**Hand-over after the visit to a flying-club group**

The clubs need a hand tow bar for light aircraft. One person hooks it to the nose leg, then pulls, pushes and steers the aircraft in and out of the hangar. Afterwards it travels in the baggage bay. They expect to take 3,000 a year through their dealers.

**What it mates with.** The nose leg has two round tow lugs, one on each side, on a common axis across the leg. Each is 5/8 in (15.9 mm) in diameter and 45 mm long. Their shoulders are 94 mm apart. The bar has to swing up and down on the lugs while it is attached.

**What it must do**
- Keep the hands at least 1.05 m from the lugs, so that the user stays clear of the propeller. More is welcome.
- Pack to 700 mm or less.
- Weigh no more than 2 kg.
- Move the aircraft with 400 N of pull or push on level paving, and take 1,000 N either way without permanent set.
- Take 100 N sideways at the hands for steering.
- Stay on the lugs while pushing and steering.
- Go on and come off without tools and without loose parts to hold, with no more than 100 N of hand effort.

**Where it lives.** Outdoors in rain, on wet concrete, and in a bay beside luggage. The clubs accept no cadmium plating.

**Cost.** Works cost of 40 euros at most, packed.

**Who makes it.** A small ground-equipment firm with its own machining, sheet and tube work, welding and assembly. Subcontractors nearby do casting, moulding, profile cutting, springs, heat treatment, plating and painting. Hardware comes from the usual wholesalers.

**Design reasoning**

"Forward" means toward the aircraft. Positions along the bar are measured from the pin that locks the handle.

## What the lugs and the hands ask for

1. **Opening.** The bar goes onto the lugs from their outer ends, so it must first span both: 94 + 2 × 45 = 184 mm. I design for 200 mm, to leave room for aiming.
2. **Loads.** A 1,000 N pull puts 500 N on each lug. Steering is worse. The hands end up 1,157 mm from the lugs and the socket middles are 142 mm apart, so 100 N sideways gives 100 × 1,157 / 142 = 815 N on each lug, one pushed and one pulled. With 400 N of pull at the same time, one lug takes 1,015 N.

## Getting onto two lugs with one hand

3. **One fixed arm, one hinged arm.** A rigid yoke with two loose pins needs both hands and has parts to lose. Two hinged arms need a second pivot and something to keep them centred. With one arm rigid, the user hangs that side on its lug and closes the other.
4. **The hinged arm's tail is the lever.** It ends 99 mm behind the pivot, and the socket is 551 mm ahead of it. Squeezing the tail toward the shaft opens the fork until the tail's cap meets the shaft, after about 14°. The gap is then about 201 mm.
5. **Sockets in line at 94 mm.** The sockets must turn on the lugs as the handle rises. The hinged one is set 3° out of square at rest, so that both are in line when the arm has opened 3° and the gap is 94 mm. Each is 24 mm across, 48 mm long and bored 16.7 mm, with 2.5 mm flares.

## Holding on without a latch

6. **A tension spring far from the pivot.** It lies across the arms, 329 mm ahead of the pivot, and pulls 23 N with the fork on its lugs: 23 × 0.329 = 7.6 Nm. A torsion spring at the pivot that matched it would have to give 18 Nm fully open, which at 1,200 MPa takes wire over 5 mm thick.
7. **Spring size.** It is 12.7 mm across, with 69 coils of 1.5 mm music wire, close-wound with 14 N of initial tension. The rate is 81,000 × 1.5⁴ / (8 × 11.2³ × 69) = 0.53 N/mm. It pulls 57 N fully open. The closed coils are also the closing stop, at a gap of 65 mm.
8. **What it holds.** Pushing tends to open the fork, because the lug load passes 41 mm outside the pivot. The spring alone holds 2 × 7.6 / 0.041 = 370 N. Beyond that, friction on the lugs must help. Steering needs a coefficient of about 0.06: (815 × 0.041 − 7.6) / 0.551 = 47 N, against 815 N.

## Packing 1.2 m into a baggage bay

9. **A sliding handle.** At a folding joint the steering moment, 100 N × 0.557 m = 56 Nm, would work on a knuckle about 25 mm wide with 2.2 kN. A shaft held over 83 mm of sleeve brings that down to about 670 N at its tip. The shaft slides forward 490 mm between the arms and under the spring.
10. **One pin, two positions.** The pin goes in from above for towing and from the side for stowing, so the crossbar lies flat both times. Stowed, it sits 5 mm behind the lever. The fork reaches 592 mm ahead of the pin and the crossbar's caps 101 mm behind it, so the bar packs to 693 mm.

## Tube sizes and material

11. **S355 steel tube, 1.5 mm wall.** The shaft and crossbar are 19 mm, the arms 17 mm.
    - Shaft at the sleeve's mouth, steering: 56 Nm / 335 mm³ = 166 MPa.
    - Fixed arm just ahead of its weld, steering and pulling: 1,015 N × 47 mm / 260 mm³ + 14 MPa = 197 MPa.

    Both are well under the yield of 355 MPa for a single load. Fatigue at the welds under repeated steering still has to be worked out before release. Welded 6061 aluminium keeps only about 110 MPa beside the seam, so the arm would need a bigger tube. The mass limit doesn't call for it.
12. **Sleeve.** 25 mm outside, 19.7 mm bore, 105 mm long. The 0.7 mm of play leaves room for the shaft's coat.
13. **Brackets.** Two tabs of 3 mm stainless 304 carry the pivot bolt in double shear. They stay uncoated: there is only 0.1 mm to spare on each side of the arm, and the arm's own coat uses most of it.

## Making 3,000 a year for 40 euros

14. **Jigs, no dies.** Even a 15,000 euro die would add 5 euros to each bar of the first year. So everything made, apart from the spring, is cut from stock and welded.
    - **Shaft and crossbar:** sawn. The shaft gets a hole-sawn saddle and jig-drilled holes.
    - **Arms:** bent to one radius, 600 mm, then saddled and drilled. The fixed arm's long saddle is milled.
    - **Sleeve and sockets:** turned and drilled from thick-wall tube.
    - **Brackets:** laser-cut, tumbled, and reamed in line after welding.
    - **Hooks:** 6 mm rod, cut, cross-drilled and tumbled.
    - **Spring:** coiled outside and zinc plated. Its initial tension is stated on the order.
    - **Three weldments:** MIG welded, then powder coated with bores and brackets masked. A 4 mm hole under each arm drains it.
15. **Bought parts.**
    - **Pivot bolt:** commercial 1/4-28 × 1-3/4 in, grade 5, with locknut and steel washers, all zinc plated. This is cheaper than aircraft hardware and free of cadmium. A 1-1/2 in bolt has only 19 mm of plain shank, so the arm's upper wall would turn on thread.
    - **Others:** two nylon washers, a 1/4 in ball detent pin with ring, and three vinyl caps.

## Order of assembly

1. Weld the crossbar into the shaft's saddle, square to the towing hole.
2. Weld a socket and a hook to the pivot arm.
3. Weld the fixed arm and brackets to the sleeve, then the other socket and hook to that arm.
4. Ream, mask and coat. Push on the caps.
5. Slide the pivot arm and nylon washers between the brackets. Put the bolt in from below and run the locknut down until the arm swings without shake.
6. Thread the spring's loops through the hooks' eyes and pinch them shut.
7. Slide in the handle and push the pin home.

## Check against the brief

| Target | Verdict |
|---|---|
| Lugs 15.9 mm, 94 mm apart | Met: 0.8 mm of clearance, sockets in line at 94 mm, so the bar can swing up and down on them |
| Hands 1.05 m from lugs | Met for towing: 1,157 mm to the crossbar's axis. Missed while hooking on and off: the lever ends 0.65 m from the lugs |
| Packs to 700 mm | Met: 693 mm with the handle pinned |
| 2 kg | Met as drawn: 1.7 kg (tubes 1.22, sleeve and sockets 0.32, the rest 0.13). The latch and its control must stay within the 0.33 kg left |
| 400 N working, 1,000 N proof, 100 N steering | To be tested; highest stress worked out is 197 MPa |
| Stays on the lugs | Missed: relies on friction above 370 N of push, or above about 23 N of steering |
| 100 N hand effort | Missed: (14 + 0.53 × 71) × 322 / 99 = about 168 N at the 184 mm gap that clears both lugs |
| No tools or loose parts to go on | Met; only stowing the handle or drawing it out again takes out a loose pin |
| Rain, luggage, no cadmium | No cadmium: met, all plating is zinc. Rain and luggage: missed; the masked bores are bare steel and need oil, which rain washes off and which can soil luggage. They must get a dry, rustproof finish, then a rain test |
| 40 euros | Not costed; served by stock tube, no dies and commercial hardware. Parts, labour and packing must be added up, with the latch and its control, before release |

**The trade-offs, and what must change**
- **Hand effort against grip.** Even with no initial tension the lever would take about 122 N, and the spring would hold only about 145 N of push without friction. Once a latch does the holding, a softer spring must pull at most 100 × 99 / 321 = 30.8 N fully open, where it acts 321 mm from the pivot, less what the latch takes and the crossbar control loses in friction.
- **Stowed length against reach.** Arms 25 mm longer would keep the hands 1,182 mm from the lugs, but the bar would then pack to 718 mm with the handle pinned. I give up that distance from the propeller to fit the bay, and the hands are still 1,157 mm away. Weld scatter, the latch and its control must stay within the 7 mm left.
- **No latch.** It keeps the bar simple to put on, and makes the friction test essential. But oiled sockets that turn on the lugs can slip, and a user whose bar lets go can fall toward the propeller, so a latch must hold the hinged arm on its lug without help from friction. The latch, its control and the softer spring are not in the model below yet, and all three hold up its release.
- **Lever near the propeller.** The lever and the latch must be worked by a control at the crossbar. How it follows the sliding handle has to be worked out, and it adds cost and mass.
- **Round lugs only.** A 5/8 in hexagon is 18.3 mm across its corners, so it does not go into the 16.7 mm bore.

design.py (build123d, millimetres) builds the pieces and their assembly, and ends with product, the parts list, where each made piece names the folder of its shop programs. Its other words: bodies: what moves as one, the first standing still; joins: how the copies of a body hold; joints: a tree, each at 0 in the pose drawn; after: joints that move first; holds_by: the pair that keeps a setting, or hand, or load; stops: copies that meet at the end of a range; followers: pushed along until they touch; springs: their two ends; order: each copy with the way it comes from, and how far; show: about six seconds of the product at work; stands: false if it is held, hung or bolted down; comes_out: pulls right out; slack: loose by nature, but captive; yearly: how many are made in a year; spec: the ratings, loads, sizes and flows of such a product; turn: leaves its place by turning.

FILE: design.py
from math import asin, atan2, cos, degrees, radians, sin, sqrt, tan

from build123d import *


# The fork is laid out about the ring pin, x along the shaft, its tubes in the plane z = 0.
WALL = 1.5  # of shaft, crossbar and both arms
EDGE = 0.5

# Handle
SHAFT_D, SHAFT_TIP = 19, -60  # the tip lies inside the sleeve
SHAFT_EAR = 5  # the saddle's ears end so far short of the crossbar's axis
CROSSBAR_X, CROSSBAR_L = 580, 192
STOW = 490  # slid in so far, the crossbar lies flat behind the lever, and the pin goes in from the side

# Sleeve
SLEEVE_D, SLEEVE_FRONT, SLEEVE_BACK, SLEEVE_NOSE = 25, -82, 23, 1.5
SLEEVE_BORE, PIN_HOLE = 19.7, 6.7

# Arms; slants are measured from the shaft's axis
ARM_D, ARM_BEND_R, KNEE_X = 17, 600, -350
ROOT, FIXED_SLANTS = Vector(-8, 15.5), (8, 2.5)
HEEL, PIVOT_SLANTS = Vector(-62, -27.5), (4, 1.5)
LEVER_L, LEVER_SLANT = 136, 7
ARM_EAR = 9.5  # the saddle's ears end so far short of the socket's axis
DRAIN_D, DRAIN_X = 4, -559  # under each arm's low end, just clear of the socket's weld

# Sockets
SOCKET_D, SOCKET_L, SOCKET_X, SOCKET_Y = 24, 48, -577, 68.5  # x and y: the middle of the fixed socket
SOCKET_BORE = 16.7  # for the standard round 5/8 in (15.9) tow lugs of a nose strut
SOCKET_FLARE = 2.5  # leads the lug in
WORKING_SWING, WORKING_GAP = 3, 94  # opened so far, the sockets are in line and so far apart

# Pivot
PIVOT_X = -26
PIVOT_HOLE = 6.4
SHEET = 3  # of the brackets
CHEEK_W, CHEEK_END, CHEEK_R = 20, 8, 8
WASHER_D, WASHER_BORE, WASHER_T = 15.9, 6.6, 0.8  # nylon; they keep the arm in the fork's plane
SIDE_PLAY = 0.2  # the arm's coat and the nut take it up
BOLT_D, BOLT_L, BOLT_THREAD, BOLT_HEAD = 6.35, 44.45, 19.05, 4  # ASME B18.2.1: its plain shank runs through the arm into the upper cheek
BOLT_WASHER_D, BOLT_WASHER_BORE, BOLT_WASHER_T = 12.7, 7.1, 1.6  # ASME B18.21.1 type B narrow, under head and nut
HEX_AF, NUT_HEX, NUT_H, NUT_COLLAR, PITCH = 11.1, 5.7, 8, 10.4, 25.4 / 28  # 1/4-28 UNF

# Spring: close-wound, so it draws the fork shut until its coils lie on each other, and is then the closing stop.
# With the fork on its lugs it pulls 23 N, which holds a push of 370 N even without friction; fully open, 57 N.
SPRING_D, SPRING_X = 12.7, -355
SPRING_WIRE, SPRING_COILS = 1.5, 69
SPRING_FREE = (SPRING_COILS + 1) * SPRING_WIRE + 2 * (SPRING_D - 2 * SPRING_WIRE)  # inside its two full loops, coils closed
INITIAL_TENSION = 14  # N: wound in, it must be overcome before the coils part

# Hooks: pegs that lean outward. Each stands in a hole in its arm, on the far wall, and is welded in.
HOOK_D, HOOK_L, FIXED_LEAN, PIVOT_LEAN = 6, 32, 30, 10
HOOK_HOLE, HOOK_FOOT = 6.1, 6.5  # the foot lies so far beyond the arm's axis
EYE_D, EYE_AT = 3, 27.5  # the eye holds the spring's closed loop captive, above the stowed shaft's path

# Ring pin, a stock 1/4 in ball detent pin
PIN_D, PIN_HEAD = 6.35, 4
PIN_GRIP, PIN_TIP, BALL_D, BALL_PROUD = 25.4, 7, 3, 0.8  # under the sleeve
RING_D, RING_WIRE = 29, 1.8

# Caps, stock dipped vinyl
CAP_L, CAP_WALL, CAP_R = 17.5, 1.5, 2
CAP_GRIP = 0.5  # the bore is so much under the tube


def reach(start, slant, x):
    """The point at x on a leg that runs forward from start, slanting toward +y."""
    return Vector(x, start.Y + (start.X - x) * tan(radians(slant)))


def heading(angle):
    return Vector(cos(radians(angle)), sin(radians(angle)))


def station(line, x):
    """Where an arm's centre line crosses x."""
    return Vector(line.intersect(Plane.YZ.offset(x))[0])


FIXED_KNEE = reach(ROOT, FIXED_SLANTS[0], KNEE_X)
PIVOT_KNEE = reach(HEEL, -PIVOT_SLANTS[0], KNEE_X)
LEVER_TIP = HEEL + heading(-LEVER_SLANT) * LEVER_L
PIVOT = station(FilletPolyline(LEVER_TIP, HEEL, PIVOT_KNEE, radius=ARM_BEND_R), PIVOT_X)
CROSSBAR = Pos(CROSSBAR_X, 0) * Rot(90, 0, 0)

# The pivot arm's socket is set in line with the fixed one, and swings shut from there
FIXED_SOCKET = Pos(SOCKET_X, SOCKET_Y) * Rot(90, 0, 0)
PIVOT_SOCKET = Pos(PIVOT) * Rot(0, 0, -WORKING_SWING) * Pos(-PIVOT) * Pos(0, -SOCKET_L - WORKING_GAP) * FIXED_SOCKET

# Centre lines of the arms, from corner to corner
FIXED_END = reach(FIXED_KNEE, FIXED_SLANTS[1], SOCKET_X + ARM_EAR)
PIVOT_END = reach(PIVOT_KNEE, -PIVOT_SLANTS[1], PIVOT_SOCKET.position.X + ARM_EAR)
FIXED_LINE = FilletPolyline(ROOT, FIXED_KNEE, FIXED_END, radius=ARM_BEND_R)
PIVOT_LINE = FilletPolyline(LEVER_TIP, HEEL, PIVOT_KNEE, PIVOT_END, radius=ARM_BEND_R)

# The brackets butt on the sleeve, above and below the pivot arm
CHEEK_Z = ARM_D / 2 + WASHER_T + SIDE_PLAY / 2
CHEEK_ROOT = -sqrt((SLEEVE_D / 2) ** 2 - CHEEK_Z**2) - PIVOT.Y

# The fork is fully open when the rounded rim of the lever's cap meets the shaft
rim = LEVER_TIP - PIVOT + Vector(CAP_WALL - CAP_R, ARM_D / 2 + CAP_WALL - CAP_R).rotate(Axis.Z, -LEVER_SLANT)
OPENING = degrees(asin((-PIVOT.Y - SHAFT_D / 2 - CAP_R) / rim.length) - atan2(rim.Y, rim.X))
SLID_HOME = CROSSBAR_X - SHAFT_D / 2 - (PIVOT_X + rim.X + CAP_R)  # the crossbar meets that rim

# The spring spans the hooks from eye to eye
FIXED_HOOK = Pos(station(FIXED_LINE, SPRING_X)) * Rot(-FIXED_LEAN, 0, 0)
PIVOT_HOOK = Pos(station(PIVOT_LINE, SPRING_X)) * Rot(PIVOT_LEAN, 0, 0)
SPRING_FROM, SPRING_TO = ((hook * Pos(0, 0, EYE_AT - HOOK_FOOT)).position for hook in (FIXED_HOOK, PIVOT_HOOK))
SPRING_L = (SPRING_FROM - SPRING_TO).length

# The ring lies on the sleeve, and the ball stands out just under it
RING_Z = SLEEVE_D / 2 + RING_WIRE / 2
BALL_AT = Vector(PIN_D / 2 + BALL_PROUD - BALL_D / 2, 0, SLEEVE_D / 2 - PIN_GRIP - BALL_D / 2)
AXIS_Z = SLEEVE_D / 2 + PIN_TIP  # height of the fork's plane over the floor


def drain(line):
    """Points down from an arm's centre line."""
    return Pos(station(line, DRAIN_X)) * Rot(180, 0, 0)


def tube_section(d):
    with BuildSketch() as section:
        Circle(d / 2)
        Circle(d / 2 - WALL, mode=Mode.SUBTRACT)
    return section.sketch


def make_crossbar():
    with BuildPart() as crossbar:
        extrude(tube_section(SHAFT_D), amount=CROSSBAR_L / 2, both=True)
    return crossbar.part


def make_shaft():
    with BuildPart() as shaft:
        with BuildSketch(Plane.YZ.offset(SHAFT_TIP)):
            add(tube_section(SHAFT_D))
        extrude(amount=CROSSBAR_X - SHAFT_EAR - SHAFT_TIP)
        with Locations(CROSSBAR):
            Hole(SHAFT_D / 2)  # saddle for the crossbar
        with Locations(Plane.XY, Plane.XZ * Pos(STOW, 0)):
            Hole(PIN_HOLE / 2)  # towing hole and stowage hole
    return shaft.part


def make_sleeve():
    with BuildPart() as sleeve:
        with BuildSketch(Plane.YZ.offset(SLEEVE_FRONT)):
            Circle(SLEEVE_D / 2)
            Circle(SLEEVE_BORE / 2, mode=Mode.SUBTRACT)
        extrude(amount=SLEEVE_BACK - SLEEVE_FRONT)
        front, back = sleeve.edges().filter_by(GeomType.CIRCLE).group_by(Axis.X)
        mouth, nose = front.sort_by(SortBy.RADIUS)
        chamfer(nose, SLEEVE_NOSE)
        chamfer([mouth, *back], EDGE)
        with Locations(Plane.XY, Plane.XZ):
            Hole(PIN_HOLE / 2)  # towing hole and stowage hole
    return sleeve.part


def make_arm(line, socket, hook):
    """A bent tube with a saddle for its socket, a hole for its hook and a drain."""
    with BuildPart() as arm:
        with BuildSketch(Plane(line @ 0, x_dir=(0, 0, 1), z_dir=line % 0)):
            add(tube_section(ARM_D))
        sweep(path=line)
        with Locations(socket):
            Cylinder(SOCKET_D / 2, SOCKET_L, mode=Mode.SUBTRACT)
        for place, d in (hook, HOOK_HOLE), (drain(line), DRAIN_D):
            with BuildSketch(Plane(place)):
                Circle(d / 2)
            extrude(amount=ARM_D, mode=Mode.SUBTRACT)
    return arm.part


def make_fixed_arm():
    with BuildPart() as arm:
        add(make_arm(FIXED_LINE, FIXED_SOCKET, FIXED_HOOK))
        with BuildSketch(Plane.YZ):
            Circle(SLEEVE_D / 2)
        extrude(amount=SLEEVE_FRONT, mode=Mode.SUBTRACT)  # long saddle for the sleeve
    return arm.part


def make_pivot_arm():
    with BuildPart() as arm:
        add(make_arm(PIVOT_LINE, PIVOT_SOCKET, PIVOT_HOOK))
        with Locations(PIVOT):
            Hole(PIVOT_HOLE / 2)
    return arm.part


def make_socket():
    with BuildPart() as socket:
        Cylinder(SOCKET_D / 2, SOCKET_L)
        Hole(SOCKET_BORE / 2)
        mouths, rims = socket.edges().filter_by(GeomType.CIRCLE).group_by(SortBy.RADIUS)
        chamfer(mouths, SOCKET_FLARE)
        chamfer(rims, EDGE)
    return socket.part


def make_bracket():
    """A flat cheek about the bolt's axis."""
    with BuildPart() as bracket:
        with BuildSketch() as cheek:
            with Locations((0, -CHEEK_END)):
                Rectangle(CHEEK_W, CHEEK_END + CHEEK_ROOT, align=(Align.CENTER, Align.MIN))
            fillet(cheek.vertices().group_by(Axis.Y)[0], CHEEK_R)
        extrude(amount=SHEET)
        Hole(PIVOT_HOLE / 2)
    return bracket.part


def make_hook():
    """The arm's axis passes through its origin."""
    with BuildPart() as hook:
        with BuildSketch(Plane.XY.offset(-HOOK_FOOT)):
            Circle(HOOK_D / 2)
        extrude(amount=HOOK_L)
        chamfer(hook.edges().filter_by(GeomType.CIRCLE), EDGE)
        with Locations(Plane.YZ * Pos(0, EYE_AT - HOOK_FOOT)):
            Hole(EYE_D / 2)
    return hook.part


def make_spring():
    with BuildPart() as spring:
        with BuildSketch():
            Circle(SPRING_D / 2)
            Circle(SPRING_D / 2 - SPRING_WIRE, mode=Mode.SUBTRACT)
        extrude(amount=SPRING_L)
    return spring.part


def make_cap(tube_d):
    """The mouth lies on z = 0."""
    with BuildPart() as cap:
        with BuildSketch():
            Circle(tube_d / 2 + CAP_WALL)
        extrude(amount=CAP_L)
        fillet(cap.edges().sort_by(Axis.Z)[-1], CAP_R)
        with BuildSketch():
            Circle((tube_d - CAP_GRIP) / 2)
        extrude(amount=CAP_L - CAP_WALL, mode=Mode.SUBTRACT)
    return cap.part


def make_crossbar_cap():
    return make_cap(SHAFT_D)


def make_lever_cap():
    return make_cap(ARM_D)


def hexagon(height):
    """A bolt's head or a nut's body, its corners turned off."""
    with BuildPart() as body:
        Cylinder(HEX_AF / 2 / cos(radians(30)), height, align=(Align.CENTER, Align.CENTER, Align.MIN))
        chamfer(body.edges().filter_by(GeomType.CIRCLE), 0.7)
        with BuildSketch():
            RegularPolygon(HEX_AF / 2, 6, major_radius=False)
        extrude(amount=height, mode=Mode.INTERSECT)
    return body.part


def make_bolt():
    with BuildPart() as bolt:
        add(hexagon(BOLT_HEAD))
        with BuildSketch():
            Circle(BOLT_D / 2)
        extrude(amount=-BOLT_L)
        chamfer(bolt.edges().sort_by(Axis.Z)[0], EDGE)
    return bolt.part


def make_locknut():
    with BuildPart() as nut:
        add(hexagon(NUT_HEX))
        with BuildSketch():
            Circle(NUT_COLLAR / 2)
        extrude(amount=NUT_H)
        fillet(nut.edges().sort_by(Axis.Z)[-1], 1)
        Hole(BOLT_D / 2)
    return nut.part


def flat_washer(d, bore, thickness):
    with BuildPart() as washer:
        Cylinder(d / 2, thickness)
        Hole(bore / 2)
    return washer.part


def make_washer():
    return flat_washer(WASHER_D, WASHER_BORE, WASHER_T)


def make_bolt_washer():
    return flat_washer(BOLT_WASHER_D, BOLT_WASHER_BORE, BOLT_WASHER_T)


def make_ring_pin():
    with BuildPart() as pin:
        with BuildSketch(Plane.XY.offset(-AXIS_Z)):
            Circle(PIN_D / 2)
        extrude(amount=AXIS_Z + RING_Z + PIN_HEAD)
        chamfer(pin.edges().filter_by(GeomType.CIRCLE), EDGE)
        with Locations(Plane.XZ * Pos(0, RING_Z)):
            Hole(RING_WIRE * 0.75)  # eye for the ring
        with Locations(Plane.YZ.offset(PIN_D / 2) * Pos(0, BALL_AT.Z)):
            Hole(BALL_D / 2 + 0.05, depth=PIN_D - 1)  # pocket of the sprung ball
    return pin.part


def make_detent_ball():
    with BuildPart() as ball:
        Sphere(BALL_D / 2)
    return ball.part


def make_pull_ring():
    with BuildPart() as ring:
        Torus(RING_D / 2 - RING_WIRE / 2, RING_WIRE / 2)
    return ring.part


if __name__ == "__main__":
    fork = Pos(0, 0, AXIS_Z)
    pivot = fork * Pos(PIVOT)
    crossbar = fork * CROSSBAR
    cap_on = Pos(0, 0, CAP_WALL - CAP_L)
    clamped = CHEEK_Z + SHEET + BOLT_WASHER_T
    bracket, socket, hook, cap = make_bracket(), make_socket(), make_hook(), make_crossbar_cap()
    washer, bolt_washer = make_washer(), make_bolt_washer()
    assembly = Compound(children=[
        fork * make_sleeve(),  # Sleeve-1
        fork * make_fixed_arm(),  # Fixed arm-1
        pivot * Pos(0, 0, CHEEK_Z) * bracket,  # Bracket-1
        pivot * Pos(0, 0, -CHEEK_Z - SHEET) * bracket,  # Bracket-2
        fork * make_pivot_arm(),  # Pivot arm-1
        fork * FIXED_SOCKET * socket,  # Socket-1
        fork * PIVOT_SOCKET * socket,  # Socket-2
        fork * FIXED_HOOK * hook,  # Hook-1
        fork * PIVOT_HOOK * hook,  # Hook-2
        fork * Plane(SPRING_FROM, (1, 0, 0), SPRING_TO - SPRING_FROM).location * make_spring(),  # Spring-1
        *[pivot * Pos(0, 0, side * (CHEEK_Z - WASHER_T / 2 - SIDE_PLAY / 4)) * washer for side in (-1, 1)],  # Washer
        *[pivot * Pos(0, 0, side * (clamped - BOLT_WASHER_T / 2)) * bolt_washer for side in (-1, 1)],  # Bolt washer
        pivot * Pos(0, 0, -clamped) * Rot(180, 0, 0) * make_bolt(),  # Bolt-1
        pivot * Pos(0, 0, clamped) * Rot(0, 0, 30) * make_locknut(),  # Locknut-1
        fork * make_shaft(),  # Shaft-1
        crossbar * make_crossbar(),  # Crossbar-1
        *[crossbar * Rot(flip, 0, 0) * Pos(0, 0, CROSSBAR_L / 2) * cap_on * cap for flip in (0, 180)],  # Crossbar cap
        fork * Pos(LEVER_TIP) * Rot(0, 0, -LEVER_SLANT) * Rot(0, 90, 0) * cap_on * make_lever_cap(),  # Lever cap-1
        fork * make_ring_pin(),  # Ring pin-1
        fork * Pos(BALL_AT) * make_detent_ball(),  # Detent ball-1
        fork * Pos((RING_D - RING_WIRE) / 2, 0, RING_Z) * make_pull_ring(),  # Pull ring-1
    ])


def at(point):
    """A point of the fork's layout in the product's frame."""
    return list(Vector(point) + (0, 0, AXIS_Z))


BLUE = {"material": "structural steel S355", "finish": "#0a4cb0 paint"}  # powder coat
VINYL = {"material": "TPE", "finish": "black plastic"}
RING_PIN = {"bought": "ball detent pin with ring, 1/4 x 1 in", "material": "steel", "finish": "zinc steel"}
PLATED = "zinc plated, clear trivalent passivation"  # ASTM F1941
PIN_OUT = 90
TOW_LOAD, HAND = 1000, 100  # N: proof pull and push; a hand that steers, or squeezes the fork shut

product = {
    "name": "Collapsible aircraft tow bar",
    "yearly": 3000,
    "pieces": {
        "Sleeve": {"folder": "sleeve", **BLUE},
        "Fixed arm": {"folder": "fixed_arm", **BLUE},
        "Pivot arm": {"folder": "pivot_arm", **BLUE},
        "Socket": {"folder": "socket", **BLUE},
        "Hook": {"folder": "hook", **BLUE},
        "Shaft": {"folder": "shaft", **BLUE},
        "Crossbar": {"folder": "crossbar", **BLUE},
        "Bracket": {"folder": "bracket", "material": "stainless steel 304", "finish": "stainless steel"},  # masked from the coat
        "Spring": {"folder": "spring", "material": "spring steel", "finish": "zinc steel"},  # plated music wire
        "Crossbar cap": {"bought": "round vinyl cap for 19 mm tube, 16 deep", **VINYL},
        "Lever cap": {"bought": "round vinyl cap for 17 mm tube, 16 deep", **VINYL},
        "Bolt": {"bought": f"hexagon bolt 1/4-28 x 1-3/4 in, SAE grade 5, {PLATED}", "material": "steel", "finish": "zinc steel",
                 "threads": [{"male": True, "d": BOLT_D, "pitch": PITCH, "from": [0, 0, BOLT_THREAD - BOLT_L], "to": [0, 0, -BOLT_L]}]},
        "Locknut": {"bought": f"nylon-insert locknut 1/4-28, series NE, {PLATED}", "material": "steel", "finish": "zinc steel",
                    "threads": [{"male": False, "d": BOLT_D, "pitch": PITCH, "from": [0, 0, 0], "to": [0, 0, NUT_HEX]}]},
        "Bolt washer": {"bought": f"flat washer 7.1 x 12.7 x 1.6, {PLATED}", "material": "steel", "finish": "zinc steel"},
        "Washer": {"bought": "nylon washer 6.6 x 15.9 x 0.8", "material": "PA6", "finish": "white plastic"},
        "Ring pin": {**RING_PIN, "grams": 9},
        "Detent ball": {**RING_PIN, "grams": 0.1},
        "Pull ring": {**RING_PIN, "grams": 2},
    },
    "bodies": {
        "fork": ["Sleeve-1", "Fixed arm-1", "Bracket-1", "Bracket-2", "Socket-1", "Hook-1"],
        "arm": ["Pivot arm-1", "Socket-2", "Hook-2", "Lever cap-1"],
        "handle": ["Shaft-1", "Crossbar-1", "Crossbar cap-1", "Crossbar cap-2"],
        "pin": ["Ring pin-1"],
        "ring": ["Pull ring-1"],
        "ball": ["Detent ball-1"],
    },
    "joins": [  # MIG fillets, with 309L filler at the stainless brackets; the beads are not drawn
        ["Fixed arm-1", "Sleeve-1", "weld"], ["Bracket-1", "Sleeve-1", "weld"], ["Bracket-2", "Sleeve-1", "weld"],
        ["Socket-1", "Fixed arm-1", "weld"], ["Hook-1", "Fixed arm-1", "weld"],
        ["Socket-2", "Pivot arm-1", "weld"], ["Hook-2", "Pivot arm-1", "weld"],
        ["Crossbar-1", "Shaft-1", "weld"],
        ["Crossbar cap-1", "Crossbar-1", "press"], ["Crossbar cap-2", "Crossbar-1", "press"],
        ["Lever cap-1", "Pivot arm-1", "press"],
    ],
    "joints": [
        # At 0 the spring's coils meet each other, and it pulls no further
        {"name": "open", "type": "hinge", "on": "fork", "moves": "arm", "at": at(PIVOT), "axis": [0, 0, 1], "range": [0, OPENING]},
        # The pin is also free to turn, and to go into the sleeve's side holes, where it locks the stowed handle
        {"name": "pin", "type": "slide", "on": "fork", "moves": "pin", "at": at((0, 0)), "axis": [0, 0, 1], "range": [0, PIN_OUT],
         "comes_out": True, "holds_by": ["Detent ball-1", "Sleeve-1"]},
        {"name": "ring", "type": "hinge", "on": "pin", "moves": "ring", "at": at((0, 0, RING_Z)), "axis": [0, -1, 0], "range": [0, 179],
         "slack": True},
        {"name": "ball", "type": "slide", "on": "pin", "moves": "ball", "at": at(BALL_AT), "axis": [-1, 0, 0], "range": [0, BALL_PROUD]},
        {"name": "handle", "type": "turn-slide", "on": "fork", "moves": "handle", "at": at((0, 0)), "axis": [1, 0, 0],
         "range": {"slide": [-SLID_HOME, SLEEVE_BACK - SHAFT_TIP + 5], "turn": [-180, 180]}, "after": {"pin": PIN_OUT},
         "comes_out": True, "holds_by": ["Ring pin-1", "Shaft-1"]},
    ],
    "stops": [
        {"joint": "open", "at": OPENING, "between": ["Lever cap-1", "Shaft-1"]},
        {"joint": "handle.slide", "at": -SLID_HOME, "between": ["Crossbar-1", "Lever cap-1"]},
        {"joint": "pin", "at": 0, "between": ["Pull ring-1", "Sleeve-1"]},
    ],
    "followers": [{"joint": "ball", "between": ["Detent ball-1", "Sleeve-1", "Shaft-1"], "toward": -1}],
    "springs": [{"copy": "Spring-1", "from": ["fork", at(SPRING_FROM)], "to": ["arm", at(SPRING_TO)]}],
    "order": [  # each weldment is reamed where it needs it, and coated, before caps and hardware go on
        {"put": ["Sleeve-1"]},
        {"put": ["Fixed arm-1"], "from": [0, 1, 0], "travel": 30},
        {"put": ["Bracket-1", "Bracket-2"], "from": [0, -1, 0], "travel": 30},
        {"put": ["Socket-1"], "from": [-1, 0, 0], "travel": 30},
        {"put": ["Hook-1"], "from": list(Plane(FIXED_HOOK).z_dir), "travel": 30},
        {"group": "arm", "steps": [
            {"put": ["Pivot arm-1"]},
            {"put": ["Socket-2"], "from": [-1, 0, 0], "travel": 30},
            {"put": ["Hook-2"], "from": list(Plane(PIVOT_HOOK).z_dir), "travel": 30},
            {"put": ["Lever cap-1"], "from": list(heading(-LEVER_SLANT)), "travel": 30}]},
        {"group": "handle", "steps": [
            {"put": ["Shaft-1"]},
            {"put": ["Crossbar-1"], "from": [1, 0, 0], "travel": 30},
            {"put": ["Crossbar cap-1"], "from": [0, -1, 0], "travel": 30},
            {"put": ["Crossbar cap-2"], "from": [0, 1, 0], "travel": 30}]},
        {"put": ["@arm"], "from": [0, -1, 0], "travel": 50},
        {"put": ["Washer-1", "Washer-2"], "from": [0, -1, 0], "travel": 30},
        {"put": ["Bolt washer-1"], "from": [0, 0, -1], "travel": 20},
        {"put": ["Bolt-1"], "from": [0, 0, -1], "travel": 50},
        {"put": ["Bolt washer-2"], "from": [0, 0, 1], "travel": 20},
        {"put": ["Locknut-1"], "from": [0, 0, 1], "travel": 20},  # run down until the arm swings without shake; its insert locks it
        {"put": ["Spring-1"], "from": [0, 0, 1], "travel": 30},  # each loop is threaded through a hook's eye and pinched shut
        {"put": ["@handle"], "from": [1, 0, 0], "travel": 120},
        # The ball sinks into the pin on the way in
        {"put": ["Ring pin-1", "Detent ball-1", "Pull ring-1"], "from": [0, 0, 1], "travel": PIN_OUT},
    ],

    "show": [
        {"move": {"open": OPENING}, "seconds": 1},
        {"move": {"open": WORKING_SWING}, "seconds": 0.7},
        {"move": {"open": OPENING}, "seconds": 0.7},
        {"move": {"open": 0}, "seconds": 0.7},
        {"move": {"ring": 90}, "seconds": 0.3},
        {"move": {"pin": PIN_OUT}, "seconds": 0.5},
        {"move": {"handle.slide": -STOW}, "seconds": 1.3},
        {"move": {"handle.slide": 0}, "seconds": 1.1},
        {"move": {"pin": 0}, "seconds": 0.5},
    ],
    "stands": False,  # held by hand in use

    "spec": {
        "size": [1183, 195, None], "grams": 1670,
        "loads": [*[{"on": copy, "newtons": TOW_LOAD / 2, "way": [way, 0, 0], "at": at(place.position)}
                    for copy, place in (("Socket-1", FIXED_SOCKET), ("Socket-2", PIVOT_SOCKET)) for way in (-1, 1)],
                  {"on": "Socket-2", "newtons": HAND, "way": [0, 1, 0], "at": at(PIVOT_SOCKET.position)},
                  {"on": "Crossbar-1", "newtons": HAND, "way": [0, 1, 0], "at": at(CROSSBAR.position)}],
    },
}
